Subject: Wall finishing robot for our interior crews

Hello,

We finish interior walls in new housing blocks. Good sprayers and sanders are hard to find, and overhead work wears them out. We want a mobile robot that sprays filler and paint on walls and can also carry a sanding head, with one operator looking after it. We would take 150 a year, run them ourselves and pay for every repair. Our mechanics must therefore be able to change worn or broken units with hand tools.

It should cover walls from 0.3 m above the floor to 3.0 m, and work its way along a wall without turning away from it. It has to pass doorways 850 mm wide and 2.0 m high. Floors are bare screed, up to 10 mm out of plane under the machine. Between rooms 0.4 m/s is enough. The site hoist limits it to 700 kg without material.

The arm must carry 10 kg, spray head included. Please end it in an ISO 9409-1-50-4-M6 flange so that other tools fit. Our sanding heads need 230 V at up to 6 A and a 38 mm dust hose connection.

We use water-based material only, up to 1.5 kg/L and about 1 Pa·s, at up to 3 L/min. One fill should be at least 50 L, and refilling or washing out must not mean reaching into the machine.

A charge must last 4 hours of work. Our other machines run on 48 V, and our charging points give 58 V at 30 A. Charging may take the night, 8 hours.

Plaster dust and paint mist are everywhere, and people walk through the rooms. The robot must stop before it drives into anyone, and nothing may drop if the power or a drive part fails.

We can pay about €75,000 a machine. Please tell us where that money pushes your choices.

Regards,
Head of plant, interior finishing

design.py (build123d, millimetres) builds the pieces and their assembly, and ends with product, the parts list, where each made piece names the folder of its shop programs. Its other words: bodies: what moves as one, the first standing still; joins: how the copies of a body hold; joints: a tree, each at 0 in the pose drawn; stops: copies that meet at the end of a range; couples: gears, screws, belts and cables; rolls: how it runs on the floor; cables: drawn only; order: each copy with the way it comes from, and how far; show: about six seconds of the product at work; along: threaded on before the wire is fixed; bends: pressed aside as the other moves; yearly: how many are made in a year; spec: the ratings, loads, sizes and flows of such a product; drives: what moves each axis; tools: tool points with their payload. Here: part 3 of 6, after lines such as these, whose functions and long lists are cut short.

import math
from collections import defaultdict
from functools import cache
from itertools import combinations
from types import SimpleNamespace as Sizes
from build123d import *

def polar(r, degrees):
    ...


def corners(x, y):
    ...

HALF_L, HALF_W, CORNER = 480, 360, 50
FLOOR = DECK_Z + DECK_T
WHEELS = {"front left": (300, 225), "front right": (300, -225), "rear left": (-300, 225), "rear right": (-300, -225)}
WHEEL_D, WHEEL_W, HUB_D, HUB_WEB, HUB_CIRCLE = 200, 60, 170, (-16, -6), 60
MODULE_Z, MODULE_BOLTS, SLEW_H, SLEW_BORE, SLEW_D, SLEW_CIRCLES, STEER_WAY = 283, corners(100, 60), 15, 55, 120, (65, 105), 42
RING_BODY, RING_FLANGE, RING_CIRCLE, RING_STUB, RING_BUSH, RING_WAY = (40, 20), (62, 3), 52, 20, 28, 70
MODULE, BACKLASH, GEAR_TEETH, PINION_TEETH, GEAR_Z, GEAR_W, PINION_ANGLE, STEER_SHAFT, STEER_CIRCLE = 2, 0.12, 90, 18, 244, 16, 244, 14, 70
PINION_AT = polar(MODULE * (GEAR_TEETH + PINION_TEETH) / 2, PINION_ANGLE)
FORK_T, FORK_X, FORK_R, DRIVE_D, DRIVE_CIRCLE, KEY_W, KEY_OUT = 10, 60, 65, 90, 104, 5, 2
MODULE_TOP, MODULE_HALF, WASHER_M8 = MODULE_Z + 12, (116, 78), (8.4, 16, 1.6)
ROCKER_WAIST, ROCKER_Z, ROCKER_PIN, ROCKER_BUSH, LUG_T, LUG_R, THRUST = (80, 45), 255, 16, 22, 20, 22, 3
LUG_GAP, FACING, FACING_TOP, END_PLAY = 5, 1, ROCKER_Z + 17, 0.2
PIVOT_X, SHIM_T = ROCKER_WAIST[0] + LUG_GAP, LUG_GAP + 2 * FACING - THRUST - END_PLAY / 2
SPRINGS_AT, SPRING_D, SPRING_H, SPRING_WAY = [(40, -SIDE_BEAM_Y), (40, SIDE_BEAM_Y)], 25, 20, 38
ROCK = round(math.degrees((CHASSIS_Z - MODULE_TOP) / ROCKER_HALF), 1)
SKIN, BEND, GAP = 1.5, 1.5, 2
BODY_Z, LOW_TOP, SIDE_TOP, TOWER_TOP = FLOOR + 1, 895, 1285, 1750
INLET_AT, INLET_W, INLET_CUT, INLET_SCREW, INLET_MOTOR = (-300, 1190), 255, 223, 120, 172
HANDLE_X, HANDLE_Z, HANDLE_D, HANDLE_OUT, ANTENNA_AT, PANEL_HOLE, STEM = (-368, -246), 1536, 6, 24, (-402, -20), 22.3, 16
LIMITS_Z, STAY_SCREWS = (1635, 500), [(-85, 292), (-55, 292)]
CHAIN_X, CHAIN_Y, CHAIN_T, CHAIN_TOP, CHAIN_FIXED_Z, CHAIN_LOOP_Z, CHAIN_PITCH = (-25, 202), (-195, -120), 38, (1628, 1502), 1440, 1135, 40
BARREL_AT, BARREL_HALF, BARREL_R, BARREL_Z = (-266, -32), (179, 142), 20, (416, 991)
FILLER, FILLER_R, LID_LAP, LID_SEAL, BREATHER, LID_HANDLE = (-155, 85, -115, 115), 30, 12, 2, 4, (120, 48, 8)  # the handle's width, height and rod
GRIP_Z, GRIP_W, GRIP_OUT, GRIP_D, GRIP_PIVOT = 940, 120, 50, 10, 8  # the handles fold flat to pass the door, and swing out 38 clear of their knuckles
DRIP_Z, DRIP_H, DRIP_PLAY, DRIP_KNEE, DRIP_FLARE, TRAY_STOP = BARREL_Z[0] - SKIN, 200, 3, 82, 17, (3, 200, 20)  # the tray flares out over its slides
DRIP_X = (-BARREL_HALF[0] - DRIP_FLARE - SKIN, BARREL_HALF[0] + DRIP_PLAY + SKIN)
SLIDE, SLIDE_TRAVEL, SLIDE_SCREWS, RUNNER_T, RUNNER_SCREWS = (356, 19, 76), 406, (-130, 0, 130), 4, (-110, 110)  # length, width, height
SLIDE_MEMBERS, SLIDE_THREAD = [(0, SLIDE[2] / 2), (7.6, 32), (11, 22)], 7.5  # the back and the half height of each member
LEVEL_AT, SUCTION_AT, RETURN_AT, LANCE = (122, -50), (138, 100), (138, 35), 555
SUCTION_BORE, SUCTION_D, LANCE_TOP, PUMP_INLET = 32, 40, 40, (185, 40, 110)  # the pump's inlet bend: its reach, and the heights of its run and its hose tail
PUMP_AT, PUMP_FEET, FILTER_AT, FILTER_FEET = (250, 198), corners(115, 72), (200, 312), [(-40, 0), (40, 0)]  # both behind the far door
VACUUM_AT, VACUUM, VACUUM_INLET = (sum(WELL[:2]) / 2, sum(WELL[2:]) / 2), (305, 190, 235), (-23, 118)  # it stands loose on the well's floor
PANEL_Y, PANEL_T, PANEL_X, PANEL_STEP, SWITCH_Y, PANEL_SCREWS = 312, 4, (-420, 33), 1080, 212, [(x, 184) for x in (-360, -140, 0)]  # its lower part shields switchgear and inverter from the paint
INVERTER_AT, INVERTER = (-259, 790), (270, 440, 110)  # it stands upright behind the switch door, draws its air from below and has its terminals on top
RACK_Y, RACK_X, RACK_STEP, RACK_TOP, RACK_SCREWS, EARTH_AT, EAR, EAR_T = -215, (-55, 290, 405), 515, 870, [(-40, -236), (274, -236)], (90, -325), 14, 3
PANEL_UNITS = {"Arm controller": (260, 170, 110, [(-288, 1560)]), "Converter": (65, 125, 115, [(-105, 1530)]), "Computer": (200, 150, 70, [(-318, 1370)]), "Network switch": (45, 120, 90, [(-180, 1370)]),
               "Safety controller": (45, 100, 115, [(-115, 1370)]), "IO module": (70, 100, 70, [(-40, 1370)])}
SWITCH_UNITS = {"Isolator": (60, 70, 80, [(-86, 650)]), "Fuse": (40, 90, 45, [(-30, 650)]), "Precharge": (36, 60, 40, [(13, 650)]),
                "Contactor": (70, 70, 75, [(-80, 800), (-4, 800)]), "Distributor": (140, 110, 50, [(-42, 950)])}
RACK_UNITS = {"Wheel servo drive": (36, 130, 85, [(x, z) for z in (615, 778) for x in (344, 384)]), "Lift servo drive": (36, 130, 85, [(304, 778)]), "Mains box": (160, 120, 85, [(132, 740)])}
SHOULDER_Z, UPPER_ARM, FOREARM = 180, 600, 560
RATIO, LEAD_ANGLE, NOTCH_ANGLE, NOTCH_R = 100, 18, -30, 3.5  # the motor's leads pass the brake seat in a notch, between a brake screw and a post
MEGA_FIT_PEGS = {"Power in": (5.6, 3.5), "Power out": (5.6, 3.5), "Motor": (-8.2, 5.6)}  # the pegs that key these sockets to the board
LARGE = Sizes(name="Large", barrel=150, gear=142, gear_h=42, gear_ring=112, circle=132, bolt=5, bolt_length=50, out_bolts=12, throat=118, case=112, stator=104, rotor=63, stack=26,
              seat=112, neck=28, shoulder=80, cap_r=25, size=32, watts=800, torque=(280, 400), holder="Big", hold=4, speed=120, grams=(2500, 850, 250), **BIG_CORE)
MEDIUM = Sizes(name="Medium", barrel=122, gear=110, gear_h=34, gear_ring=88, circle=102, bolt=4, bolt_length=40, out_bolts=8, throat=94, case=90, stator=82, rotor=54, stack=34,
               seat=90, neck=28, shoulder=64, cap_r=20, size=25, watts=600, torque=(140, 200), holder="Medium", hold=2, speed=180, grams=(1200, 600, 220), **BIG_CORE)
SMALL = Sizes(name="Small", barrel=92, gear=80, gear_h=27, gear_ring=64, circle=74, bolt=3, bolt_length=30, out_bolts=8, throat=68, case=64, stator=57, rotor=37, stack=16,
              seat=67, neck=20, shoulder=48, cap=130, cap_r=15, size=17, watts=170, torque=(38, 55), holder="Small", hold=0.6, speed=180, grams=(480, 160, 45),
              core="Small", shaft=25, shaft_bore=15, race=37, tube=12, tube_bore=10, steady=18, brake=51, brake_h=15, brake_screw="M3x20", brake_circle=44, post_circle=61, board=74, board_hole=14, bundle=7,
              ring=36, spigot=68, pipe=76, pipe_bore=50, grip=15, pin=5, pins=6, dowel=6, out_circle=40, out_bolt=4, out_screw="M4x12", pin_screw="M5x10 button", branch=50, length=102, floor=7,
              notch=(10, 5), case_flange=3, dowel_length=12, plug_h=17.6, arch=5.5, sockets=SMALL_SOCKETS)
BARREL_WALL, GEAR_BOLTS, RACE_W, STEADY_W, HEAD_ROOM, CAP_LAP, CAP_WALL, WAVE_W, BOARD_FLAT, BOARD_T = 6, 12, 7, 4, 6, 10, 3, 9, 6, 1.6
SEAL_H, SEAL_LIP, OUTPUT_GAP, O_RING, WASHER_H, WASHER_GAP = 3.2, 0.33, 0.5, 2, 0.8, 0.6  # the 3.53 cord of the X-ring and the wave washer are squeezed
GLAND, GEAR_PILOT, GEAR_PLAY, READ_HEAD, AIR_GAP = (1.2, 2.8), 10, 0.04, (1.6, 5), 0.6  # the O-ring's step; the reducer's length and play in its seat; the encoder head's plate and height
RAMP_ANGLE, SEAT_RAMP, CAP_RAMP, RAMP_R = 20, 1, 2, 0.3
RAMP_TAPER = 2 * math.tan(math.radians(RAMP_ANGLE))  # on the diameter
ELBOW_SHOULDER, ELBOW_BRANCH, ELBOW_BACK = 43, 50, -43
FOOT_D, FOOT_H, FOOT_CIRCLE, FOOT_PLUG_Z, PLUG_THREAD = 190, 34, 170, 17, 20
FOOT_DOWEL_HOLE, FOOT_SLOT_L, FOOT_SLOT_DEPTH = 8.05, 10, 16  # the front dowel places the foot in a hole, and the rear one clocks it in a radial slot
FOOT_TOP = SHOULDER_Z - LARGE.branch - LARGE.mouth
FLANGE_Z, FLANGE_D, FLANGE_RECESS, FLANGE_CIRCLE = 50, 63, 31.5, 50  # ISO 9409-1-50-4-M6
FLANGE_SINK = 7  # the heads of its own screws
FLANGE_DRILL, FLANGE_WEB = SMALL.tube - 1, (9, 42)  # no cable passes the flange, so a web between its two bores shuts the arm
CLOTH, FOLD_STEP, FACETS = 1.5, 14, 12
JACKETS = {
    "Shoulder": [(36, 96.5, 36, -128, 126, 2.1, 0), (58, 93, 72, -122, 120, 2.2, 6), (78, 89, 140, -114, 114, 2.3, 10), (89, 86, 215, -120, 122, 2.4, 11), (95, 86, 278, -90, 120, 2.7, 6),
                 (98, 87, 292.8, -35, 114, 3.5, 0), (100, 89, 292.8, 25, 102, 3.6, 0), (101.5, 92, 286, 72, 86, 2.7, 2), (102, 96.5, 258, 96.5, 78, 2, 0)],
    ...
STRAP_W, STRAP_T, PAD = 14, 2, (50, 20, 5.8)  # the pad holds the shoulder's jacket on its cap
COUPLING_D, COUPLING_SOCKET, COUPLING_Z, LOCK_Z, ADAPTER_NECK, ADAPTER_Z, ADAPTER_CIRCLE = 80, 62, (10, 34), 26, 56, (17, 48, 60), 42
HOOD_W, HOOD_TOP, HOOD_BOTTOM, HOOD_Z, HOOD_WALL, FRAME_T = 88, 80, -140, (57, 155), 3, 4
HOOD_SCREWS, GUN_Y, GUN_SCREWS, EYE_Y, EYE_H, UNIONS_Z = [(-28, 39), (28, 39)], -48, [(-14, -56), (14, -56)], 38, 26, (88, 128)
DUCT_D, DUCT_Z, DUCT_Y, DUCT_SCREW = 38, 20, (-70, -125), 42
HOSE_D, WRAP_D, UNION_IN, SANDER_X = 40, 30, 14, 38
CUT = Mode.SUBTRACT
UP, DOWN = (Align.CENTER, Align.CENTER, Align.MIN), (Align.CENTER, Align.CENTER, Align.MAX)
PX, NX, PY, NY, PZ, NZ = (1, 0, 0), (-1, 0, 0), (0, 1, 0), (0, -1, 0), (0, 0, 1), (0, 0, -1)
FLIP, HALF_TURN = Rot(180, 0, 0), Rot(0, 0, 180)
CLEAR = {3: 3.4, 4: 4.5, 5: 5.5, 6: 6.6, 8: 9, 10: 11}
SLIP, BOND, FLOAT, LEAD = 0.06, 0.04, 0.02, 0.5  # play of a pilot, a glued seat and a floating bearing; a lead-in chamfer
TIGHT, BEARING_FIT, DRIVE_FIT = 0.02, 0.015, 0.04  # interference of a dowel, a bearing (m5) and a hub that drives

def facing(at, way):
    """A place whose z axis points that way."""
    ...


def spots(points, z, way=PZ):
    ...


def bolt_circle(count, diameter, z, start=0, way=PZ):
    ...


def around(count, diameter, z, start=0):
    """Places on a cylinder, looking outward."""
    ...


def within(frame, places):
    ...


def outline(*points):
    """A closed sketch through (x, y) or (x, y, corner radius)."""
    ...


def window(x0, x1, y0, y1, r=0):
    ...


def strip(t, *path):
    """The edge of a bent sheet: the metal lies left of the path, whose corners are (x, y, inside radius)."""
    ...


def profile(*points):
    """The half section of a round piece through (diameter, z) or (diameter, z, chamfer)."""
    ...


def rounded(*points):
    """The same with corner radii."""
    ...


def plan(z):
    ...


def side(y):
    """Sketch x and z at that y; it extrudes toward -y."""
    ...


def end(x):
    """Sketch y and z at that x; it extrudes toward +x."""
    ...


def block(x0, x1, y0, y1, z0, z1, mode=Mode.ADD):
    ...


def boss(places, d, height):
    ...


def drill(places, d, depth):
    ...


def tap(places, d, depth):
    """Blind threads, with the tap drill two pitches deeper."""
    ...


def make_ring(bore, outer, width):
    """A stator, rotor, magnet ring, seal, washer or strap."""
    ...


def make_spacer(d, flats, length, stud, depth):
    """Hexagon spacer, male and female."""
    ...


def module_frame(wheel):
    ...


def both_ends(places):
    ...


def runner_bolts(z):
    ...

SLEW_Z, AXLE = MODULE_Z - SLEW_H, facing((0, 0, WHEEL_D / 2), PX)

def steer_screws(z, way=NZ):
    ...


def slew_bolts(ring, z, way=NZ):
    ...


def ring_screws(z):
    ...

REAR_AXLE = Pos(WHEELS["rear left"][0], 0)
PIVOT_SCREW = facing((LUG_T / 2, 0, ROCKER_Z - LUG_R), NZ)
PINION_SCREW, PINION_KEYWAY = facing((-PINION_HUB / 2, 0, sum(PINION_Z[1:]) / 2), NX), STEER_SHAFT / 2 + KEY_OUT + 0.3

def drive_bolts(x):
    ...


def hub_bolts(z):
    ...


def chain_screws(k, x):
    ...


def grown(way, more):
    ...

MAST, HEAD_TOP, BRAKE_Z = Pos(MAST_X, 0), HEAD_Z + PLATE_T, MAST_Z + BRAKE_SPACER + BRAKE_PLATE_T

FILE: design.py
def make_chain(moving):
    """The links that hang from the tower, or those that loop up to the carriage."""
    (x0, x1), (y0, y1), half = CHAIN_X, CHAIN_Y, CHAIN_T / 2
    r, x, top, low, way = (x1 - x0) / 2, CHAIN_X[moving], CHAIN_TOP[moving], (CHAIN_FIXED_Z, CHAIN_LOOP_Z)[moving], 1 - 2 * moving
    with BuildLine(side(y0)) as path:
        Line((x, top), (x, low))
        if moving:
            ThreePointArc((x1, low), (x0 + r, low - r), (x0, low))
    wire = Wire(path.edges())
    count = round(wire.length / CHAIN_PITCH)
    links = [Plane(wire @ (k / count), x_dir=wire % (k / count), z_dir=PY).location for k in [n + 0.5 for n in range(1, count)]]
    with BuildPart() as part:
        for y in (y0 + 6, y1):
            with BuildSketch(side(y)):
                if moving:
                    with Locations((x0 + r, low)):
                        Circle(r + half)
                        Circle(r - half, mode=CUT)
                    add(window(x0 - CHAIN_T, x1 + CHAIN_T, low, TOWER_TOP), mode=CUT)
                add(window(x - half, x + half, low, top))
            extrude(amount=6)
        with Locations(*[link * Pos(0, edge * (half - 2.5), 3) for link in links for edge in (1, -1)]):
            Box(20, 3, y1 - y0 - 6, align=UP)  # crossbars
        drill([link * FLIP for link in links], 12, 1)  # link pivots
        block(x + way * half, x + way * (half - 8), y0, y1, top - 48, top)  # end plate
        drill(chain_screws(moving, 0), 6, 8)
    return part.part


# ==== Paint system, vacuum and electrics
def make_barrel_shell():
    """One of its two halves."""
    x, y = BARREL_HALF
    with BuildPart() as part:
        extrude(plan(BARREL_Z[0]) * strip(SKIN, (-x, 0), (-x, -y, BARREL_R), (x, -y, BARREL_R), (x, 0)), BARREL_Z[1] - BARREL_Z[0])
    return part.part


def make_barrel_floor():
    x, y = (half - SKIN for half in BARREL_HALF)
    with BuildPart() as part:
        extrude(plan(BARREL_Z[0]) * window(-x, x, -y, y, BARREL_R), SKIN)
    return part.part


def in_top(at):
    return Pos(*at, BARREL_Z[1])


def make_barrel_top():
    x, y = (half - SKIN for half in BARREL_HALF)
    with BuildPart() as part:
        extrude(plan(BARREL_Z[1]) * window(-x, x, -y, y, BARREL_R), -SKIN)
        extrude(plan(BARREL_Z[1]) * window(*FILLER, FILLER_R), -SKIN, mode=CUT)
        for at, d in ((LEVEL_AT, PANEL_HOLE), (SUCTION_AT, SUCTION_D + 0.3), (RETURN_AT, 16.3)):
            drill([in_top(at)], d, SKIN)
    return part.part


LID_TOP = Pos(sum(FILLER[:2]) / 2, 0, BARREL_Z[1] + LID_SEAL + SKIN)


def make_barrel_lid():
    with BuildPart() as part:
        extrude(plan(BARREL_Z[1] + LID_SEAL) * window(*grown(FILLER, LID_LAP), FILLER_R + LID_LAP), SKIN)
        drill([LID_TOP], BREATHER, SKIN)
    return part.part


def make_lid_seal():
    """It lies on the barrel's top and plugs the opening."""
    with BuildPart() as part:
        for more, depth, mode in ((LID_LAP - 2, LID_SEAL, Mode.ADD), (0, 10, Mode.ADD), (-4, 10, CUT)):
            extrude(plan(BARREL_Z[1] + LID_SEAL) * window(*grown(FILLER, more), FILLER_R + more), -depth, mode=mode)
    return part.part


def make_lid_handle():
    width, height, rod = LID_HANDLE
    with BuildPart() as part:
        with BuildLine(Plane.YZ) as path:
            FilletPolyline((-width / 2, 0), (-width / 2, height - rod / 2), (width / 2, height - rod / 2), (width / 2, 0), radius=12)
        with BuildSketch(Plane((0, -width / 2, 0))):
            Circle(rod / 2)
        sweep(path=path.line)
    return part.part


def make_lance():  # without the strainer in its mouth
    d, tube = SUCTION_D, SUCTION_BORE + 3
    with BuildPart() as part:
        revolve(profile((SUCTION_BORE, -LANCE), (tube, -LANCE), (tube, -STEM), (d, -STEM, LEAD), (d, 0), (d + 12, 0), (d + 12, 12, 1), (d, 12), (d, LANCE_TOP), (SUCTION_BORE, LANCE_TOP)), Axis.Z)
    return part.part


def tray_section(inset):
    """The corners of the drip tray's section, so far inside it."""
    y, knee = BARREL_HALF[1] + DRIP_PLAY + SKIN - inset, DRIP_Z + DRIP_KNEE + inset * math.tan(math.radians(22.5))
    half = [(y, DRIP_Z + inset, BEND), (y, knee, BEND + inset), (y + DRIP_FLARE, knee + DRIP_FLARE, BEND), (y + DRIP_FLARE, DRIP_Z + DRIP_H)]
    return [(-u, *rest) for u, *rest in half[::-1]] + half


def make_drip_tray():
    """A trough, whose two ends are welded in all round."""
    y = BARREL_HALF[1] + DRIP_PLAY + SKIN
    with BuildPart() as part:
        extrude(end(DRIP_X[0]) * strip(SKIN, *tray_section(0)), DRIP_X[1] - DRIP_X[0])
        drill([facing((x, way * y, DRIP_Z + SLIDE[2] / 2), (0, way, 0)) for way in (-1, 1) for x in SLIDE_SCREWS], CLEAR[5], SKIN)
    return part.part


def make_tray_end():
    with BuildPart() as part:
        extrude(end(0) * outline(*tray_section(SKIN)), SKIN)
    return part.part


def make_tray_stop():
    """It keeps the barrel off the tray's rear end."""
    (t, length, high), x = TRAY_STOP, -BARREL_HALF[0] - DRIP_PLAY
    with BuildPart() as part:
        block(x - t, x, -length / 2, length / 2, BARREL_Z[0], BARREL_Z[0] + high)
    return part.part


def make_grip_plate():
    """The fixed part of a folding handle, on a wall at y = 0."""
    with BuildPart() as part:
        extrude(side(0) * window(-50, 50, -25, 25, 5), 2)
        extrude(end(-40) * window(-2 * GRIP_PIVOT + 1, -1, -7, 7, 4), 80)
        drill([facing((40, -GRIP_PIVOT, 0), PX)], GRIP_D + 0.2, 80)
    return part.part


def make_barrel_grip():
    with BuildPart() as part:
        with BuildSketch(Plane((0, -GRIP_PIVOT, 0), z_dir=PX)):
            Circle(GRIP_D / 2)
        sweep(path=(side(-GRIP_PIVOT) * window(-GRIP_W / 2, GRIP_W / 2, -GRIP_OUT, 0, 12)).wire())
    return part.part


SLIDE_Z = DRIP_Z + SLIDE[2] / 2 - FLOOR


def slide_screws(y, way=NY):
    return [facing((x, y, SLIDE_Z), way) for x in SLIDE_SCREWS]


def make_runner():
    half = SLIDE[0] / 2
    with BuildPart() as part:
        extrude(end(-half) * strip(RUNNER_T, (-RUNNER_T, SLIDE_Z + SLIDE[2] / 2), (-RUNNER_T, 0, RUNNER_T), (42, 0)), SLIDE[0])
        drill(slide_screws(-RUNNER_T), CLEAR[5], RUNNER_T)
        drill(runner_bolts(RUNNER_T), CLEAR[6], RUNNER_T)
    return part.part


def make_slide(member):
    """The outer (0), middle (1) or inner (2) member of a telescopic slide; balls and stops are left out"""
    (length, width, _), z = SLIDE, SLIDE_Z
    (y, half), *inside = SLIDE_MEMBERS[member:]
    with BuildPart() as part:
        block(-length / 2, length / 2, y, width - len(inside), z - half, z + half)
        for v, h in inside[:1]:
            block(-length / 2, length / 2, v - 0.1, width, z - h - 0.1, z + h + 0.1, CUT)
        if member != 1:
            drill(slide_screws(width, PY) if member else slide_screws(0), 5, SLIDE_THREAD)
    return part.part


def make_pump():
    with BuildPart() as part:
        extrude(window(-128, 128, -85, 85, 10), 6)
        block(-95, 60, -50, 50, 6, 150)
        boss([facing((-135, 0, 215), PX)], 140, 160)  # motor
        extrude(end(25) * window(-72, 72, 130, 310, 30), 90)  # crank case
        boss([Pos(88, 0, 6)], 52, 130)  # fluid section
        reach, low, high = PUMP_INLET
        with BuildLine(Plane.XZ) as path:
            FilletPolyline((88, low), (reach, low), (reach, high), radius=SUCTION_D)
        with BuildSketch(Plane((88, 0, low), z_dir=PX)):
            Circle(SUCTION_D / 2)
        sweep(path=path.line)
        drill(spots(PUMP_FEET, 6), CLEAR[6], 6)
    return part.part


def make_filter():
    with BuildPart() as part:
        extrude(window(-50, 50, -20, 20, 8), 6)
        revolve(profile((0, 0), (56, 0), (56, 190), (64, 190), (64, 225, 3), (24, 225), (24, 250), (0, 250)), Axis.Z)
        drill(spots(FILTER_FEET, 6), CLEAR[6], 6)
    return part.part

def make_vacuum():
    x, y, top = VACUUM[0] / 2, VACUUM[1] / 2, VACUUM[2]
    with BuildPart() as part:
        extrude(window(-x, x, -y, y, 25), top - 35)
        extrude(side(12) * outline((-70, top - 35), (-55, top, 10), (55, top, 10), (70, top - 35), (52, top - 35), (45, top - 12, 6), (-45, top - 12, 6), (-52, top - 35)), 24)  # handle
        with Locations((40 - x, 0, top - 35)):
            with GridLocations(10, 1, 5, 1):
                Box(5, 120, 6, mode=CUT)  # its air leaves upward, out of the well
        drill([facing((x, *VACUUM_INLET), PX)], HOSE_D + 1, 30)
    return part.part


def unit_screws(size, y):
    return [facing((way * (size[0] / 2 - 10), y, way * (size[1] + EAR) / 2), NY) for way in (-1, 1)]


def unit_frames(units, name):
    if units is SWITCH_UNITS:
        return [Pos(x, SWITCH_Y, z) * HALF_TURN for x, z in units[name][3]]
    return [Pos(x, PANEL_Y if units is PANEL_UNITS else RACK_Y, z) for x, z in units[name][3]]


def unit_holes(units, y=0):
    return [frame * place for name in units for frame in unit_frames(units, name) for place in unit_screws(units[name], y)]


def make_unit(size):
    """An electrical unit with its back at y = 0: an ear above and below, cooling ribs in front, a plug row below them."""
    width, height, depth = size[:3]
    with BuildPart() as part:
        extrude(side(0) * window(-width / 2, width / 2, -height / 2, height / 2, 3), depth - 8)
        extrude(side(0) * window(-width / 2, width / 2, -height / 2 - EAR, height / 2 + EAR, 3), EAR_T)
        with Locations((0, 4 - depth, height / 6)):
            with GridLocations(12, 1, int(width // 12), 1):
                Box(3, 8, height / 2)
        block(8 - width / 2, width / 2 - 8, 8 - depth, -depth, 4 - height / 2, 16 - height / 2)
        drill(unit_screws(size, -EAR_T), CLEAR[4], EAR_T)
    return part.part


INVERTER_SEAT = Pos(INVERTER_AT[0], SWITCH_Y, INVERTER_AT[1]) * HALF_TURN


def inverter_screws(y):
    return [facing((x, y, z), NY) for x, z in corners(INVERTER[0] / 2 - 12, (INVERTER[1] + EAR) / 2)]


def make_inverter():
    """Its back lies at y = 0."""
    (x, z), depth = (size / 2 for size in INVERTER[:2]), INVERTER[2]
    with BuildPart() as part:
        extrude(plan(-z) * outline((-x, 0), (-x, -depth, 8), (x, -depth, 8), (x, 0)), 2 * z)
        extrude(side(0) * window(-x, x, -z - EAR, z + EAR, 3), EAR_T)
        block(25 - x, 85 - x, -20, 8 - depth, z, z + 22)  # covered terminals
        with Locations((40, -depth / 2, z), (40, -depth / 2, -z)):
            with GridLocations(12, 1, 13, 1):
                Box(6, depth - 30, 6, mode=CUT)  # air slots
        drill(inverter_screws(-EAR_T), CLEAR[5], EAR_T)
    return part.part


def make_earth_tag():
    with BuildPart() as part:
        extrude(window(-6, 20, -6, 6, 5), 1)
        boss([facing((12, 0, 3), PX)], 6, 12)
        drill([Pos(0, 0, 1)], 6.4, 1)
    return part.part


def make_panel():
    (x0, x1), back, top = PANEL_X, PANEL_Y + PANEL_T, HEAD_TOP + PANEL_T
    with BuildPart() as part:
        extrude(end(x0) * strip(PANEL_T, (SWITCH_Y - 40, FLOOR), (SWITCH_Y, FLOOR, PANEL_T), (SWITCH_Y, PANEL_STEP, PANEL_T), (back, PANEL_STEP, PANEL_T), (back, top, PANEL_T), (PANEL_Y - 34, top)), x1 - x0)
        drill([facing((INLET_AT[0], back, INLET_AT[1]), PY)], INLET_MOTOR + 8, PANEL_T)
        drill(within(INVERTER_SEAT, inverter_screws(0)), 5, PANEL_T)
        drill(unit_holes(PANEL_UNITS) + unit_holes(SWITCH_UNITS), 4, PANEL_T)
        drill(spots(PANEL_SCREWS, FLOOR + PANEL_T) + within(MAST, spots(STAY_SCREWS, top)), CLEAR[6], PANEL_T)
    return part.part


def make_rack():
    with BuildPart() as part:
        extrude(end(RACK_X[0]) * strip(PANEL_T, (RACK_Y - 34, FLOOR), (RACK_Y + PANEL_T, FLOOR, PANEL_T), (RACK_Y + PANEL_T, RACK_TOP)), RACK_X[2] - RACK_X[0])
        block(RACK_X[1], RACK_X[2], -HALF_W, 0, FLOOR, RACK_STEP, CUT)  # the front wheels' cables pass here
        drill(unit_holes(RACK_UNITS), 4, PANEL_T)
        drill(spots(RACK_SCREWS, FLOOR + PANEL_T), CLEAR[6], PANEL_T)
    return part.part


# ==== Arm joints
def gear_bolts(j, z):
    return bolt_circle(GEAR_BOLTS, j.circle, z, 180 / GEAR_BOLTS)


def output_bolts(j, z):
    return bolt_circle(j.out_bolts, j.out_circle, z, 180 / j.out_bolts)


def spigot_pins(j, diameter, z):
    return around(j.pins, diameter, z, 180 / j.pins)


def spigot_dowels(j, diameter, z, start=0):
    """Coiled spring pins between the screws clock a link and carry its torque. They grip drilled holes (H12) that lie up to 0.1 out of line, so the links interchange.
    Their bores are filled with neutral-cure silicone after driving."""
    return around(j.pins // 2, diameter, z, start)


def seat_screws(j, diameter):
    return around(3, diameter, j.seat_z - 4, 30)


def brake_screws(j, z):
    return bolt_circle(3, j.brake_circle, z, 0, NZ)


def board_posts(j, z):
    return bolt_circle(3, j.post_circle, z, 60, NZ)


def cap_screws(j, diameter):
    return around(3, diameter, 6 - j.length, 60)


def branch(j):
    """The shoulder of a housing's branch, looking along it."""
    return facing((j.shoulder, 0, -j.branch), PX)


def spigot(j, root):
    """The section of a spigot that stands on a shoulder at z = 0, with its pipe down to root."""
    return profile((0, root), (j.pipe, root), (j.pipe, 0), (j.spigot - SLIP, 0), (j.spigot - SLIP, j.grip - 1, LEAD), (0, j.grip - 1))


def crotch(j):
    return min(4, j.shoulder - j.barrel / 2 - 0.3)


def branch_bore(j, top):
    """The section of the cable way through a branch."""
    floor = j.barrel / 2 + 1 - j.shoulder
    return branch(j) * rounded((0, -j.shoulder), (j.neck, -j.shoulder), (j.neck, floor), (j.pipe_bore, floor, 3), (j.pipe_bore, top), (0, top))


def drill_spigot(j, shoulder):
    wall = (j.spigot - j.pipe_bore) / 2
    drill(within(shoulder, spigot_pins(j, j.spigot, j.grip / 2)), j.pin, wall + 1)
    drill(within(shoulder, spigot_dowels(j, j.spigot, j.grip / 2)), j.dowel, wall + 1)


def drill_socket(j, z, start=0):
    wall = (j.pipe - j.spigot) / 2
    drill(spigot_pins(j, j.pipe, z), CLEAR[j.pin], wall + 1)
    drill(spigot_dowels(j, j.pipe, z, start), j.dowel, wall + 1)


def make_housing(j):
    """One bore centres both the motor case's flange and the reducer."""
    nose, gland, mouth = j.step - 2 * GLAND[0], GLAND[1] - j.length, GEAR_PILOT - j.gear_h
    with BuildPart() as part:
        revolve(rounded((0, 0), (j.barrel, 0), (j.barrel, CAP_LAP - j.length), (j.step, CAP_LAP - j.length), (j.step, gland), (nose, gland),
                        (nose, SEAT_RAMP - j.length, RAMP_R), (nose - RAMP_TAPER * SEAT_RAMP, -j.length, RAMP_R), (0, -j.length)), Axis.Z)
        revolve(branch(j) * spigot(j, -j.shoulder), Axis((0, 0, -j.branch), PX))
        fillet(part.edges().filter_by(GeomType.BSPLINE), crotch(j))
        revolve(branch_bore(j, j.grip), Axis((0, 0, -j.branch), PX), mode=CUT)
        revolve(rounded((0, 0), (j.gear + 1, 0), (j.gear + 1, mouth), (j.gear, mouth), (j.gear, j.ledge), (j.throat, j.ledge), (j.throat, j.ledge_end), (j.room, j.ledge_end - 6, 8), (j.room, -j.length), (0, -j.length)),
                Axis.Z, mode=CUT)
        tap(gear_bolts(j, j.ledge), j.bolt, 2 * j.bolt + 2.5)
        drill_spigot(j, branch(j))
        drill(cap_screws(j, j.step), 3, BARREL_WALL)
    return part.part


def make_motor_case(j):
    front, shoulder = -j.gear_h, j.race_z - RACE_W
    with BuildPart() as part:
        revolve(profile((j.race - 5, front), (j.gear - GEAR_PLAY, front, LEAD), (j.gear - GEAR_PLAY, j.ledge, 1), (j.case, j.ledge), (j.case, j.case_end, LEAD),
                        (j.stator, j.case_end, LEAD), (j.stator, j.stator_z), (j.stator - 6, j.stator_z), (j.stator - 6, shoulder), (j.race + BOND, shoulder, LEAD), (j.race + BOND, j.race_z), (j.race - 5, j.race_z)), Axis.Z)
        drill(gear_bolts(j, front), CLEAR[j.bolt], j.case_flange)
        drill(seat_screws(j, j.case), CLEAR[3], (j.case - j.stator) / 2 + 1)
    return part.part


def make_brake_seat(j):
    floor = j.seat_z - RACE_W - WASHER_GAP
    with BuildPart() as part:
        revolve(profile((j.race + FLOAT, j.seat_z, LEAD), (j.stator - SLIP, j.seat_z, LEAD), (j.stator - SLIP, j.case_end), (j.seat, j.case_end), (j.seat, j.brake_z, LEAD),
                        (j.race - 6, j.brake_z), (j.race - 6, floor), (j.race + FLOAT, floor)), Axis.Z)
        tap(seat_screws(j, j.stator), 3, 6)
        drill(brake_screws(j, j.brake_z), 3, j.seat_z - j.brake_z)
        drill(board_posts(j, j.brake_z), 3, j.seat_z - j.brake_z if j.post_circle < j.stator else j.case_end - j.brake_z)
        width, depth = j.notch  # open to the rim, so that the leads are laid in with their plug on
        extrude(Rot(0, 0, NOTCH_ANGLE) * (plan(j.brake_z) * window(j.stator / 2 - depth, j.seat, -width / 2, width / 2, NOTCH_R)), j.seat_z - j.brake_z, mode=CUT)
    return part.part


def ground_seats(j):
    """Diameter, front and back of the seats of the wave generator and of both bearings."""
    cam, race = 1 - j.gear_h, j.shaft + BEARING_FIT
    return [(j.shaft - 5 + DRIVE_FIT, cam + WAVE_W, cam), (race, cam, j.race_z - RACE_W), (race, j.seat_z, j.brake_z - 1)]


def rotor_shaft_section(j, stock=0):
    (cam, nose, neck), (race, _, collar), (_, _, heel) = [(d + stock, front, back) for d, front, back in ground_seats(j)]
    return profile((j.shaft_bore, nose, LEAD), (cam, nose, LEAD), (cam, neck), (race, neck, LEAD), (race, collar), (j.shaft + 3, collar), (j.shaft + 3, collar - 1),
                   (j.shaft + 6, collar - 1), (j.shaft + 6, j.stator_z), (j.shaft + 3, j.stator_z), (j.shaft + 3, j.seat_z, LEAD), (race, j.seat_z), (race, heel, 0.3),
                   (j.shaft - 2 - BOND, heel), (j.shaft - 2 - BOND, j.ring_z), (j.shaft - 4, j.ring_z), (j.shaft - 4, j.shaft_end, 0.3),
                   (j.steady + FLOAT, j.shaft_end, 0.3), (j.steady + FLOAT, j.shaft_end + STEADY_W), (j.shaft_bore, j.shaft_end + STEADY_W))


def make_rotor_shaft(j):
    with BuildPart() as part:
        revolve(rotor_shaft_section(j), Axis.Z)
    return part.part


def make_cable_tube(j):
    steady = j.shaft_end + STEADY_W
    with BuildPart() as part:
        revolve(profile((j.tube_bore, j.floor, 0.4), (j.tube - BOND, j.floor, 0.3), (j.tube - BOND, -3), (j.tube + 1, -3), (j.tube + 1, steady), (j.tube - BOND, steady), (j.tube - BOND, j.tail, 0.3), (j.tube_bore, j.tail, 0.4)), Axis.Z)
    return part.part


def output_face(j):
    """The side of an output cup or tool flange that lies on the reducer and carries the seal."""
    return [(j.tube, -3, 0.3), (j.tube + 10 - SLIP, -3, LEAD), (j.tube + 10 - SLIP, 0), (j.gear_ring - 4, 0), (j.gear_ring - 4, OUTPUT_GAP),
            (j.barrel - 8 - RAMP_TAPER * SEAT_RAMP, OUTPUT_GAP), (j.barrel - 8, OUTPUT_GAP + SEAT_RAMP), (j.barrel - 8, SEAL_H), (j.barrel, SEAL_H)]


def make_output_cup(j):
    with BuildPart() as part:
        revolve(profile(*output_face(j), (j.barrel, j.floor, 1), (j.pipe, j.floor), (j.pipe, j.mouth, LEAD), (j.spigot, j.mouth, LEAD), (j.spigot, j.floor), (j.tube, j.floor, LEAD)), Axis.Z)
        drill(output_bolts(j, j.floor), CLEAR[j.out_bolt], j.floor)
        drill_socket(j, j.mouth - j.grip / 2)
    return part.part


def flange_bolts(z):
    return bolt_circle(4, FLANGE_CIRCLE, z, 45)


def flange_dowel(z):
    return bolt_circle(1, FLANGE_CIRCLE, z, 90)


def flange_blank():
    return profile(*output_face(SMALL), (SMALL.barrel, FLANGE_Z - 18, 2), (FLANGE_D, FLANGE_Z - 12), (FLANGE_D, FLANGE_Z, LEAD), (FLANGE_RECESS, FLANGE_Z, LEAD), (FLANGE_RECESS, FLANGE_Z - 6),
                   (FLANGE_DRILL, FLANGE_Z - 6), (FLANGE_DRILL, SMALL.floor), (SMALL.tube, SMALL.floor))


def make_tool_flange():
    j, (low, high), point = SMALL, FLANGE_WEB, FLANGE_DRILL / 2 * math.tan(math.radians(20))
    with BuildPart() as part:
        revolve(flange_blank(), Axis.Z)
        revolve(profile((0, low + point), (FLANGE_DRILL, low), (FLANGE_DRILL, high), (0, high - point)), Axis.Z)
        drill(output_bolts(j, FLANGE_Z), CLEAR[j.out_bolt], FLANGE_Z)
        drill(output_bolts(j, FLANGE_Z), 7.5, FLANGE_SINK)
        tap(flange_bolts(FLANGE_Z), 6, 12)
        drill(flange_dowel(FLANGE_Z), 6 - TIGHT, 10)
    return part.part


def cap_sections(j):
    """A cap's outside and inside, with a degree of draft; the ledge lands on the housing, and the wall squeezes the O-ring."""
    rim, top, seat, inside, both = CAP_LAP - j.length, -j.cap, -j.length, j.step + 0.6, 2 * CAP_WALL
    return (rounded((0, rim), (inside + both, rim), (inside + both - 0.5, seat - CAP_WALL, 1.5), (inside, seat - CAP_WALL, 1), (inside - 1, top, j.cap_r), (0, top)),
            rounded((0, rim), (inside + 0.3 + RAMP_TAPER * CAP_RAMP, rim), (inside + 0.3, rim - CAP_RAMP, RAMP_R), (inside, seat, 0.5), (inside - both, seat),
                    (inside - both - 1, top + CAP_WALL, j.cap_r - CAP_WALL), (0, top + CAP_WALL)))


def make_cap(j):
    outside, inside = cap_sections(j)
    with BuildPart() as part:
        revolve(outside, Axis.Z)
        revolve(inside, Axis.Z, mode=CUT)
        drill(cap_screws(j, j.step + 0.6 + 2 * CAP_WALL), CLEAR[3], CAP_WALL + 1)
    return part.part


def make_driver_board(j):
    with BuildPart() as part:
        with BuildSketch():
            Circle(j.board / 2)
            Circle(j.board_hole / 2, mode=CUT)
            with Locations((j.board - BOARD_FLAT, 0)):
                Rectangle(j.board, j.board, mode=CUT)  # cables pass this flat
        extrude(amount=BOARD_T)
        drill(bolt_circle(3, j.post_circle, BOARD_T, 60), 3.2, BOARD_T)
        if j is not SMALL:
            drill([Pos(x + u, y + v, BOARD_T) for name, (u, v) in MEGA_FIT_PEGS.items() for x, y in j.sockets[name]], 1.8, BOARD_T)
    return part.part


def make_reducer_case(j):
    with BuildPart() as part:
        revolve(profile((j.gear_ring + 0.2, -j.gear_h), (j.gear - GEAR_PLAY, -j.gear_h, 1), (j.gear - GEAR_PLAY, -HEAD_ROOM), (j.gear_ring + 0.2, -HEAD_ROOM)), Axis.Z)
        drill(gear_bolts(j, -HEAD_ROOM), CLEAR[j.bolt], j.gear_h)
    return part.part


def make_reducer_output(j):
    back, wave = 0.5 - j.gear_h, j.gear_ring - 16
    with BuildPart() as part:
        revolve(profile((j.tube + 10, 0), (j.gear_ring, 0), (j.gear_ring, back), (wave + 0.2, back), (wave + 0.2, back + WAVE_W + 1), (j.tube + 10, back + WAVE_W + 1)), Axis.Z)
        drill(output_bolts(j, 0), j.out_bolt, 2.5 * j.out_bolt)
    return part.part


def make_wave_generator(j):
    return make_ring(j.shaft - 5, j.gear_ring - 16, WAVE_W)


def make_brake(j):
    with BuildPart() as part:
        revolve(profile((j.ring + 0.2, j.brake_z), (j.brake, j.brake_z), (j.brake, j.brake_z - j.brake_h), (j.ring + 0.2, j.brake_z - j.brake_h)), Axis.Z)
        drill(brake_screws(j, j.brake_z - j.brake_h), CLEAR[3], j.brake_h)
    return part.part


def make_stator(j):
    return make_ring(j.rotor + 1, j.stator - BOND, j.stack)


def make_rotor(j):
    return make_ring(j.shaft + 3 + BOND, j.rotor, j.stack)


def make_wave_washer(j):  # without its waves
    return make_ring(j.race - 7, j.race - 0.5, WASHER_H)


def make_brake_hub(j):
    return make_ring(j.shaft - 2, j.ring, j.brake_h)


def make_encoder_ring(j, on_rotor):
    return make_ring(j.shaft - 4 + BOND, j.ring, j.ring_z - j.tail) if on_rotor else make_ring(j.tube, j.shaft - 6, 3)


def make_encoder_head(j):
    plate, high = READ_HEAD
    with BuildPart() as part:
        with BuildSketch(plan(j.post_z)):
            Circle(j.ring / 2 + 3)
            with PolarLocations(j.post_circle / 4, 3, 60):
                SlotCenterToCenter(j.post_circle / 2, 7)
            Circle(j.tube / 2 - 0.5, mode=CUT)
        extrude(amount=-plate)
        boss(board_posts(j, j.post_z), 6, high)
        drill(board_posts(j, j.board_z), 3.2, high)
    return part.part


def make_seal(j):
    return make_ring(j.barrel - 8 - 2 * SEAL_LIP, j.barrel - 1, SEAL_H + SEAL_LIP)


def make_post(j):
    return make_spacer(3, 5, j.brake_z - j.post_z, 4, 7)


# ==== Arm links
def foot_bolts(z):
    return bolt_circle(4, FOOT_CIRCLE, z, 45)


def foot_dowels(z, way=PZ):
    return bolt_circle(2, FOOT_CIRCLE, z, 0, way)


FOOT_PLUG = around(1, FOOT_D, FOOT_PLUG_Z, -80)[0]


def make_arm_foot():
    j, top = LARGE, FOOT_TOP + LARGE.grip - 1
    front, rear = foot_dowels(0, NZ)
    with BuildPart() as part:
        revolve(profile((120, 0), (FOOT_D, 0, 1), (FOOT_D, FOOT_H, 4), (140, FOOT_H), (j.pipe, FOOT_TOP - 6), (j.pipe, FOOT_TOP), (j.spigot - SLIP, FOOT_TOP), (j.spigot - SLIP, top, LEAD),
                        (j.pipe_bore, top, LEAD), (j.pipe_bore, FOOT_TOP - 10), (120, FOOT_H - 6)), Axis.Z)
        drill(foot_bolts(FOOT_H), CLEAR[8], FOOT_H)
        drill([front], FOOT_DOWEL_HOLE, FOOT_H)
        with BuildSketch(Plane(rear.position)):
            SlotOverall(FOOT_SLOT_L, FOOT_DOWEL_HOLE)
        extrude(amount=FOOT_SLOT_DEPTH, mode=CUT)
        drill_spigot(j, Pos(0, 0, FOOT_TOP))
        drill([FOOT_PLUG], PLUG_THREAD, 38)
    return part.part


def make_arm_tube(j, length):
    with BuildPart() as part:
        revolve(profile((j.spigot, 0, LEAD), (j.pipe, 0, LEAD), (j.pipe, length, LEAD), (j.spigot, length, LEAD), (j.spigot, length - j.grip), (j.spigot - 2, length - j.grip), (j.spigot - 2, j.grip), (j.spigot, j.grip)), Axis.Z)
        drill_socket(j, j.grip / 2)
        drill_socket(j, length - j.grip / 2, 180)
    return part.part


UPPER_TUBE = UPPER_ARM - LARGE.shoulder - MEDIUM.shoulder
FOREARM_TUBE = FOREARM - ELBOW_BRANCH - 4 - SMALL.shoulder
ELBOW_IN, ELBOW_OUT = Pos(0, 0, ELBOW_SHOULDER), facing((ELBOW_BRANCH + 4, 0, 0), PX)


def elbow_bowl(d, back, corner, top):
    """The half section of the elbow's outside or inside, with a shallow cone for a back."""
    return Plane.XZ * outline((0, back - 3), (d / 2, back, corner), (d / 2, top), (0, top))


def make_elbow():
    with BuildPart() as part:
        revolve(elbow_bowl(MEDIUM.pipe, ELBOW_BACK, 10, 0), Axis.Z)
        revolve(ELBOW_IN * spigot(MEDIUM, -ELBOW_SHOULDER), Axis.Z)
        revolve(ELBOW_OUT * spigot(SMALL, -ELBOW_BRANCH - 4), Axis.X)
        revolve(elbow_bowl(MEDIUM.pipe_bore, ELBOW_BACK + 9, 6, 70), Axis.Z, mode=CUT)
        drill([ELBOW_OUT * Pos(0, 0, SMALL.grip)], SMALL.pipe_bore, SMALL.grip + ELBOW_BRANCH)
        for j, frame in ((MEDIUM, ELBOW_IN), (SMALL, ELBOW_OUT)):
            drill_spigot(j, frame)
    return part.part


def between(rows, k, t):
    """The row at t from row k to the next, on curves that pass through all rows and never overshoot them."""
    span = lambda i: math.dist(rows[i][2:4], rows[i + 1][2:4])
    rate = lambda i: [(v - u) / span(i) for u, v in zip(rows[i], rows[i + 1])]
    slope = lambda i: [2 * p * q / (p + q) if p * q > 0 else 0 for p, q in zip(rate(max(i - 1, 0)), rate(min(i, len(rows) - 2)))]
    return [(1 + 2 * t) * (1 - t) ** 2 * a + t * t * (3 - 2 * t) * b + span(k) * t * (1 - t) * ((1 - t) * p - t * q) for a, b, p, q in zip(rows[k], rows[k + 1], slope(k), slope(k + 1))]


@cache
def cloth(link, half):
    """Arches of points from seam to seam, on the outside of a panel and one thickness within it; every other arch is a fold."""
    rows, stations, outer, inner = JACKETS[link], [], [], []
    for k, (a, b) in enumerate(zip(rows, rows[1:])):
        count = max(1, round(math.dist(a[2:4], b[2:4]) / FOLD_STEP / (1 if a[6] + b[6] > 5 else 2)))
        stations += [(k, n / count, 1 / count) for n in range(count)]
    for i, (k, t, step) in enumerate(stations + [(len(rows) - 2, 1, 0)]):
        arch = []
        for n in range(FACETS + 1):
            m = min(max(n, 1), FACETS - 1)
            c, s = polar(1, 180 * n / FACETS)
            wander = 0.4 * step * math.sin(0.55 * m + 0.8 * half * i) * math.sin(math.pi * (m - 1) / (FACETS - 2)) if t else 0
            ax, ay, bx, by, high, full, depth = between(rows, k, t + wander)
            a, b, r = Vector(ax, ay), Vector(bx, by), (abs(c) ** full + s ** full) ** (-1 / full)
            ray = (a - b) * (c * min(r, 1 + 0.5 * s ** 3) / 2) + Vector(0, 0, half * high * s * r * (0 < n < FACETS))
            fold = i % 2 * min(1, m / 7) ** 2 * (0.6 + 0.4 * math.sin(1.9 * i + 0.6 * half * (FACETS - 1 - m) * (m > 1)))
            arch.append((a + b) / 2 + ray * (1 - depth * fold / high))
        outer.append(arch)
    normals = defaultdict(list)
    for triangle in facets([[(i, n) for n in range(FACETS + 1)] for i in range(len(outer))]):
        a, b, c = (outer[i][n] for i, n in triangle)
        for corner in triangle:
            normals[corner].append((c - a).cross(b - a).normalized() * half)
    for i, arch in enumerate(outer):
        fixed = [(arch[-1] - arch[0]).cross(Vector(PZ)).normalized()] if i in (0, len(outer) - 1) else []  # cuffs and seams stay in their planes
        ways = [sum(normals[i, n], Vector()) for n in range(FACETS + 1)]
        ways = [(way - sum((v * way.dot(v) for v in fixed + [Vector(PZ)] * (n in (0, FACETS))), Vector())).normalized() for n, way in enumerate(ways)]
        inner.append([p + way * (CLOTH / max(0.6, sum(way.dot(v) for v in normals[i, n]) / len(normals[i, n]))) for n, (p, way) in enumerate(zip(arch, ways))])
    return outer, inner


def facets(arches):
    return [t for a, b in zip(arches, arches[1:]) for n in range(len(a) - 1) for t in ((a[n], a[n + 1], b[n + 1]), (a[n], b[n + 1], b[n]))]


def faceted(polygons):
    return Solid(Shell([Face(Wire.make_polygon(points)) for points in polygons]))


def taut(circles):
    """What a band that is drawn tight round these circles encloses."""
    shape = Sketch() + [Pos(x, y) * Circle(r) for x, y, r in circles]
    for (x, y, r), (u, v, s) in combinations(circles, 2):
        way, spread = math.degrees(math.atan2(v - y, u - x)), math.degrees(math.acos((r - s) / math.hypot(u - x, v - y)))
        ends = [(x, y, r, way + spread), (x, y, r, way - spread), (u, v, s, way - spread), (u, v, s, way + spread)]
        shape += outline(*[(a + polar(c, angle)[0], b + polar(c, angle)[1]) for a, b, c, angle in ends])
    return Face(shape.face().outer_wire())


def make_strap(strap):
    _, _, _, r, *hoses = strap
    with BuildPart() as part:
        for more, mode in ((STRAP_T, Mode.ADD), (0, CUT)):
            with BuildSketch():
                add(taut([(x, y, radius + more) for x, y, radius in [(0, 0, r), *hoses]]))
            extrude(amount=STRAP_W, mode=mode)
    return part.part


def make_jacket_pad():
    with BuildPart() as part:
        Box(*PAD, align=UP)
    return part.part


def make_jacket_panel(link, half):
    outer, inner = cloth(link, half)
    cuffs = [outer[i] + inner[i][::-1] for i in (0, -1)]
    seams = [[arch[n] for arch in outer + inner[::-1]] for n in (0, -1)]
    with BuildPart() as part:
        add(faceted(facets(outer) + facets(inner) + cuffs + seams), clean=False)
    return part.part


# ==== Tool coupling and spray head
def lock_screws(d):
    return around(2, d, LOCK_Z)


def duct_screws(d):
    return [around(1, d, DUCT_Z, -90 + way * DUCT_SCREW)[0] for way in (-1, 1)]


def adapter_bolts(z):
    return bolt_circle(4, ADAPTER_CIRCLE, z, 45)


def make_coupling():
    floor, rim = COUPLING_Z
    with BuildPart() as part:
        revolve(profile((20, -4), (FLANGE_RECESS - SLIP, -4, LEAD), (FLANGE_RECESS - SLIP, 0), (COUPLING_D, 0, 1), (COUPLING_D, rim, 1), (COUPLING_SOCKET, rim, LEAD), (COUPLING_SOCKET, floor), (20, floor)), Axis.Z)
        drill(flange_bolts(floor), CLEAR[6], floor)
        drill(flange_dowel(floor), 6.05, floor)
        drill(lock_screws(COUPLING_D), CLEAR[6], 10)
        drill(duct_screws(COUPLING_D), 4, 10)
    return part.part


def make_adapter():
    nose, body, face = ADAPTER_Z
    with BuildPart() as part:
        revolve(profile((26, nose), (COUPLING_SOCKET - SLIP, nose, LEAD), (COUPLING_SOCKET - SLIP, COUPLING_Z[1]), (COUPLING_D, COUPLING_Z[1], 1), (COUPLING_D, body, 1), (ADAPTER_NECK, body), (ADAPTER_NECK, face, LEAD), (26, face)), Axis.Z)
        tap(lock_screws(COUPLING_SOCKET), 6, 12)
        tap(adapter_bolts(face), 5, 11)
    return part.part


SANDER_SOCKET = facing((SANDER_X, DUCT_Y[0], DUCT_Z), NY)


def make_duct():
    """The dust hose's elbow; it opens forward, to the sanding head."""
    with BuildPart() as part:
        revolve(Rot(0, 0, -90 - DUCT_SCREW - 12) * profile((COUPLING_D, 4), (COUPLING_D + 10, 4), (COUPLING_D + 10, 34), (COUPLING_D, 34)), Axis.Z, 2 * DUCT_SCREW + 24)
        block(-10, 10, DUCT_Y[0] + 10, -COUPLING_D / 2 - 2, 8, 32)
        extrude(side(DUCT_Y[0] + FRAME_T) * window(0, SANDER_X + 14, DUCT_Z - 14, DUCT_Z + 14, 6), FRAME_T)  # lug for the sander's socket
        drill([SANDER_SOCKET], 16.3, FRAME_T)
        for d, mode in ((DUCT_D + 6, Mode.ADD), (DUCT_D - 6, CUT)):
            with Locations((0, DUCT_Y[0], DUCT_Z)):
                Sphere(d / 2, mode=mode)
                Cylinder(d / 2 - 0.5, 32, align=UP, mode=mode)
                Cylinder(d / 2 - (3 if mode == Mode.ADD else 0.5), DUCT_Y[0] - DUCT_Y[1], rotation=(90, 0, 0), align=UP, mode=mode)
        drill(duct_screws(COUPLING_D + 10), CLEAR[4], 6)
        drill([Pos(0, DUCT_Y[0], DUCT_Z + 32)], DUCT_D + 0.5, 16)  # socket for the sanding head's spigot
    return part.part


def make_hose_clamp():
    with BuildPart() as part:
        revolve(profile((DUCT_D, 0), (DUCT_D + 8, 0), (DUCT_D + 8, 14), (DUCT_D, 14)), Axis.Z)
        boss([facing((-14, DUCT_D / 2 + 7, 7), PX)], 11, 32)  # worm
    return part.part


FRAME_Z, FRAME_HALF = ADAPTER_Z[2], HOOD_W / 2 - HOOD_WALL - 0.5
UNIONS = [facing((-14, HOOD_BOTTOM - FRAME_T, z), NY) for z in UNIONS_Z]
EYE_SCREWS = [(-8, EYE_Y), (8, EYE_Y)]


def make_head_frame():
    floor, top = HOOD_BOTTOM - FRAME_T, HOOD_SCREWS[0][1] + 10
    with BuildPart() as part:
        extrude(end(-FRAME_HALF) * strip(FRAME_T, (floor, HOOD_Z[1] - 4), (floor, FRAME_Z, FRAME_T), (top, FRAME_Z)), 2 * FRAME_HALF)
        for way in (-1, 1):
            extrude(plan(FRAME_Z) * outline((way * (FRAME_HALF + 1), top - 14), (way * (FRAME_HALF + 1), top + 1), (way * (FRAME_HALF - 5), top + 1)), FRAME_T, mode=CUT)
        drill(adapter_bolts(FRAME_Z + FRAME_T) + spots(GUN_SCREWS, FRAME_Z + FRAME_T), CLEAR[5], FRAME_T)
        drill(spots(HOOD_SCREWS + EYE_SCREWS, FRAME_Z + FRAME_T), 4, FRAME_T)
        drill(UNIONS, 16.3, FRAME_T)
    return part.part


def make_hood():
    (back, front), half = HOOD_Z, HOOD_W / 2
    with BuildPart() as part:
        for wall, z, mode in ((0, back, Mode.ADD), (HOOD_WALL, FRAME_Z, CUT)):
            with BuildSketch(plan(z)):
                add(window(wall - half, half - wall, HOOD_BOTTOM - wall, HOOD_TOP - half))
                with Locations((0, HOOD_TOP - half)):
                    Circle(half - wall)
            extrude(amount=front - z, mode=mode)
        drill([Pos(0, 0, back) * FLIP], ADAPTER_NECK + 1, HOOD_WALL)
        drill(spots(GUN_SCREWS, back, NZ), 10, HOOD_WALL)
        drill(spots(EYE_SCREWS, back, NZ), 5, HOOD_WALL)
        extrude(end(-half) * outline((HOOD_TOP - half, front + 1), (GUN_Y + 30, front - 9, 20), (GUN_Y - 15, front + 1)), HOOD_W, mode=CUT)
        drill(spots(HOOD_SCREWS, back, NZ), CLEAR[4], HOOD_WALL)
    return part.part


def make_gun():
    """Tip guard thread 7/8-14"""
    z = FRAME_Z + FRAME_T
    with BuildPart() as part:
        extrude(plan(z) * window(-22, 22, GUN_Y - 20, GUN_Y + 20, 4), 48)
        boss([facing((14, GUN_Y - 20, z + 24), NY)], 30, 42)  # solenoid
        revolve(Pos(0, GUN_Y, z + 48) * profile((0, 0), (22, 0), (22, 8), (30, 8), (30, 22), (20, 22), (20, 32), (0, 32)), Axis((0, GUN_Y, 0), PZ))
        extrude(end(-9) * outline((GUN_Y - 10, z + 72), (GUN_Y - 22, z + 92), (GUN_Y - 17, z + 92), (GUN_Y, z + 78), (GUN_Y + 17, z + 92), (GUN_Y + 22, z + 92), (GUN_Y + 10, z + 72)), 18)  # guard
        drill(spots(GUN_SCREWS, z, NZ), 5, 10)
    return part.part


def make_eye():
    z = FRAME_Z + FRAME_T
    with BuildPart() as part:
        extrude(plan(z) * window(-17, 17, EYE_Y - 10, EYE_Y + 14, 3), EYE_H)
        drill([Pos(0, EYE_Y + 7, z + EYE_H)], 9, 1)
        drill(spots(EYE_SCREWS, z + EYE_H), CLEAR[4], EYE_H)
    return part.part


def make_plug():
    """Socket and keyed plug at the arm's foot, M20."""
    with BuildPart() as part:
        revolve(profile((0, -12), (PLUG_THREAD, -12), (PLUG_THREAD, 0), (28, 0), (28, 24, 1), (22, 24), (22, 34), (26, 34), (26, 58, 2), (14, 66), (0, 66)), Axis.Z)
    return part.part


# ==== Placing the pieces, in the order in which they go together
PLACES, BODIES, JOINS, GROUPS, AXES, COUPLES, DRIVES, STOPS, BENDS = defaultdict(list), defaultdict(list, base=[]), [], [], [], [], [], [], []


def xyz(vector):
    return [round(v, 4) + 0.0 for v in vector]


def turned(frame, way):
    return xyz((frame * Pos(way)).position - frame.position)


def join(kind, copy, *others):
    JOINS.extend([copy, other, kind] for other in others)
    return copy


def screw_name(size):
    return f"Button screw {size.split()[0]}" if "button" in size else f"Screw {size}"


class Bench:
    """A subassembly with a frame and a body. Moves lead from a piece's place outward."""

    def __init__(self, name, frame=Location(), body="base", steps=None):
        self.name, self.frame, self.body, self.steps = name, frame, body, [] if steps is None else steps

    def at(self, frame=Location(), body=None):
        return Bench(self.name, self.frame * frame, body or self.body, self.steps)

    def place(self, piece, at=Location(), body=None):
        PLACES[piece].append(self.frame * at)
        BODIES[body or self.body].append(copy := f"{piece}-{len(PLACES[piece])}")
        return copy

    def step(self, copies, *moves, **words):
        path = [turned(self.frame, move) for move in moves]
        way = {"path": path} if len(path) > 1 else {"from": xyz(Vector(path[0]).normalized()), "travel": round(Vector(path[0]).length)} if path else {}
        self.steps.append({"put": copies, **way, **words})
        return copies

    def put(self, piece, *moves, at=Location(), body=None, **words):
        return self.step([self.place(piece, at, body)], *moves, **words)[0]

    def pair(self, fixed, moving, body, *moves, at=Location()):
        """A bought unit in two parts."""
        return self.step([self.place(fixed, at), self.place(moving, at, body)], *moves)

    def fit(self, other, *moves):
        GROUPS.append({"group": other.name, "steps": other.steps})
        self.step([f"@{other.name}"], *moves)

    def each(self, piece, places, travel, body=None):
        """Pieces that go in along their own axes."""
        ways = defaultdict(list)
        for place in places:
            ways[tuple(turned(place, (0, 0, travel)))].append(self.place(piece, place, body))
        return [copy for move, copies in ways.items() for copy in self.step(copies, move)]

    def screws(self, size, places, body=None, clear=6):
        """In the arm, the lift, the wheel modules and under the pump they go in with thread-locking and sealing compound"""
        return self.each(screw_name(size), places, int(size.split()[0].split("x")[1]) + clear, body)

    def axis(self, name, moves, at=(0, 0, 0), way=PZ, kind="hinge", **words):
        AXES.append({"name": name, "type": kind, "on": self.body, "moves": moves, "at": xyz((self.frame * Pos(at)).position), "axis": turned(self.frame, way), **words})

def X(far):
    return far, 0, 0


def Y(far):
    return 0, far, 0


def Z(far):
    return 0, 0, far


def drive(joint, by, rated, peak, speed):
    DRIVES.append({"joint": joint, "by": by, "rated": rated, "peak": peak, "speed": speed, "brake": True})


def build_wheel_module(plate, name):
    """On a front module's plate, or on the rocker."""
    module, fork, pinion, wheel = Bench(plate.name, module_frame(name), plate.body, plate.steps), f"{name} fork", f"{name} pinion", f"{name} wheel"
    x, y = WHEELS[name]
    swivel = Bench(module.name, Pos(x, y) * Rot(0, 0, 180 * (x < 0)), fork, module.steps)
    module.step([module.place("Slewing ring outer"), swivel.place("Slewing ring inner")], Z(-30))
    module.screws("M5x20", slew_bolts(1, SLEW_Z + 5.5))
    servo, spindle = module.at(Pos(*PINION_AT)), module.at(Pos(*PINION_AT) * Rot(0, 0, PINION_ANGLE + 180 + 180 / PINION_TEETH), pinion)
    steering = servo.step([servo.place("Steering servo"), spindle.place("Steering shaft")], Z(70))
    servo.screws("M5x20", steer_screws(MODULE_Z))
    small = spindle.put("Pinion", Z(-50))
    spindle.each("Set screw M6x8", [PINION_SCREW], 12)
    large = swivel.put("Steering gear", Z(-50))
    arm = swivel.put("Fork", Z(-30))
    bush = join("snap", swivel.put("Fork grommet", Z(-20), at=Pos(0, 0, GEAR_Z - FORK_T) * FLIP), arm)
    swivel.screws("M5x40", slew_bolts(0, GEAR_Z - FORK_T))
    join("press", module.step([module.place("Slip ring"), swivel.place("Slip ring rotor")], Z(80))[1], bush)
    module.screws("M4x10", ring_screws(MODULE_TOP + RING_FLANGE[1]), clear=20)
    axle = swivel.at(AXLE)
    motor = axle.pair("Hub drive", "Hub flange", wheel, Z(140))
    swivel.screws("M6x16", drive_bolts(FORK_X + 8))
    rim = Bench(wheel, axle.frame, wheel)
    join("glue", rim.put("Wheel hub"), rim.put("Tyre", Z(70)))
    axle.fit(rim, Z(-160))
    axle.screws("M6x20", hub_bolts(HUB_WEB[0]), wheel)
    module.axis(f"{name} steering", fork, Z(MODULE_Z), range=[-180, 180])
    servo.axis(pinion, pinion, Z(MODULE_Z))
    swivel.axis(wheel, wheel, Z(WHEEL_D / 2), (math.copysign(1, -x), 0, 0))
    COUPLES.append({"follows": pinion, "drive": f"{name} steering", "ratio": -GEAR_TEETH / PINION_TEETH, "between": [small, large]})
    drive(f"{name} steering", steering, 55, 100, 90)
    drive(wheel, motor, 34, 70, 286)


def build_axles(robot, chassis):
    for name in ("front left", "front right"):
        module = Bench(f"{name} module", module_frame(name))
        module.put("Module plate")
        build_wheel_module(module, name)
        for x in (-MODULE_BOLTS[0][0], MODULE_BOLTS[0][0]):
            join("weld", robot.at(module.frame).put("Module pad", Z(-20), at=Pos(x, 0)), chassis)
        robot.fit(module, Z(-120))
        robot.each("Washer M8", within(module.frame, spots(MODULE_BOLTS, MODULE_Z, NZ)), 10)
        robot.screws("M8x30", within(module.frame, spots(MODULE_BOLTS, MODULE_Z - WASHER_M8[2], NZ)))
    axle, pivot, x = Bench("rear axle", REAR_AXLE, "rear axle"), robot.at(REAR_AXLE), ROCKER_WAIST[0]
    rocker, lugs = axle.put("Rocker"), both_ends([Pos(PIVOT_X, 0)])
    for half in map(axle.at, both_ends([Location()])):
        web = join("weld", half.put("Rocker lug", Z(-20), at=Pos(x - LUG_T, 0)), rocker)
        join("press", half.each("Rocker bush", [facing((x - FACING, 0, ROCKER_Z), PX)], 30)[0], web)
    for name in ("rear left", "rear right"):
        build_wheel_module(axle, name)
    BENDS.extend(zip(axle.each("Rocker spring", spots(SPRINGS_AT, MODULE_TOP), 20), ("Side beam-1", "Side beam-2")))
    for place in lugs:
        join("weld", pivot.put("Pivot lug", Z(-20), at=place), chassis)
    robot.fit(axle, Z(-120))
    for place in lugs:
        pivot.put("Shim pack", Z(-50), at=place * facing((FACING, 0, ROCKER_Z), NX))
    pivot.put("Rocker pin", X(-220), at=facing(Z(ROCKER_Z), PX))
    pivot.each("Set screw M6x12", [place * PIVOT_SCREW * Pos(0, 0, 12 + ROCKER_PIN / 2 - LUG_R) for place in lugs], 20)
    pivot.axis("rear axle", "rear axle", Z(ROCKER_Z), PX, range=[-ROCK, ROCK], holds_by="load")  # the floor sets it: it turns only where one wheel runs higher than the other
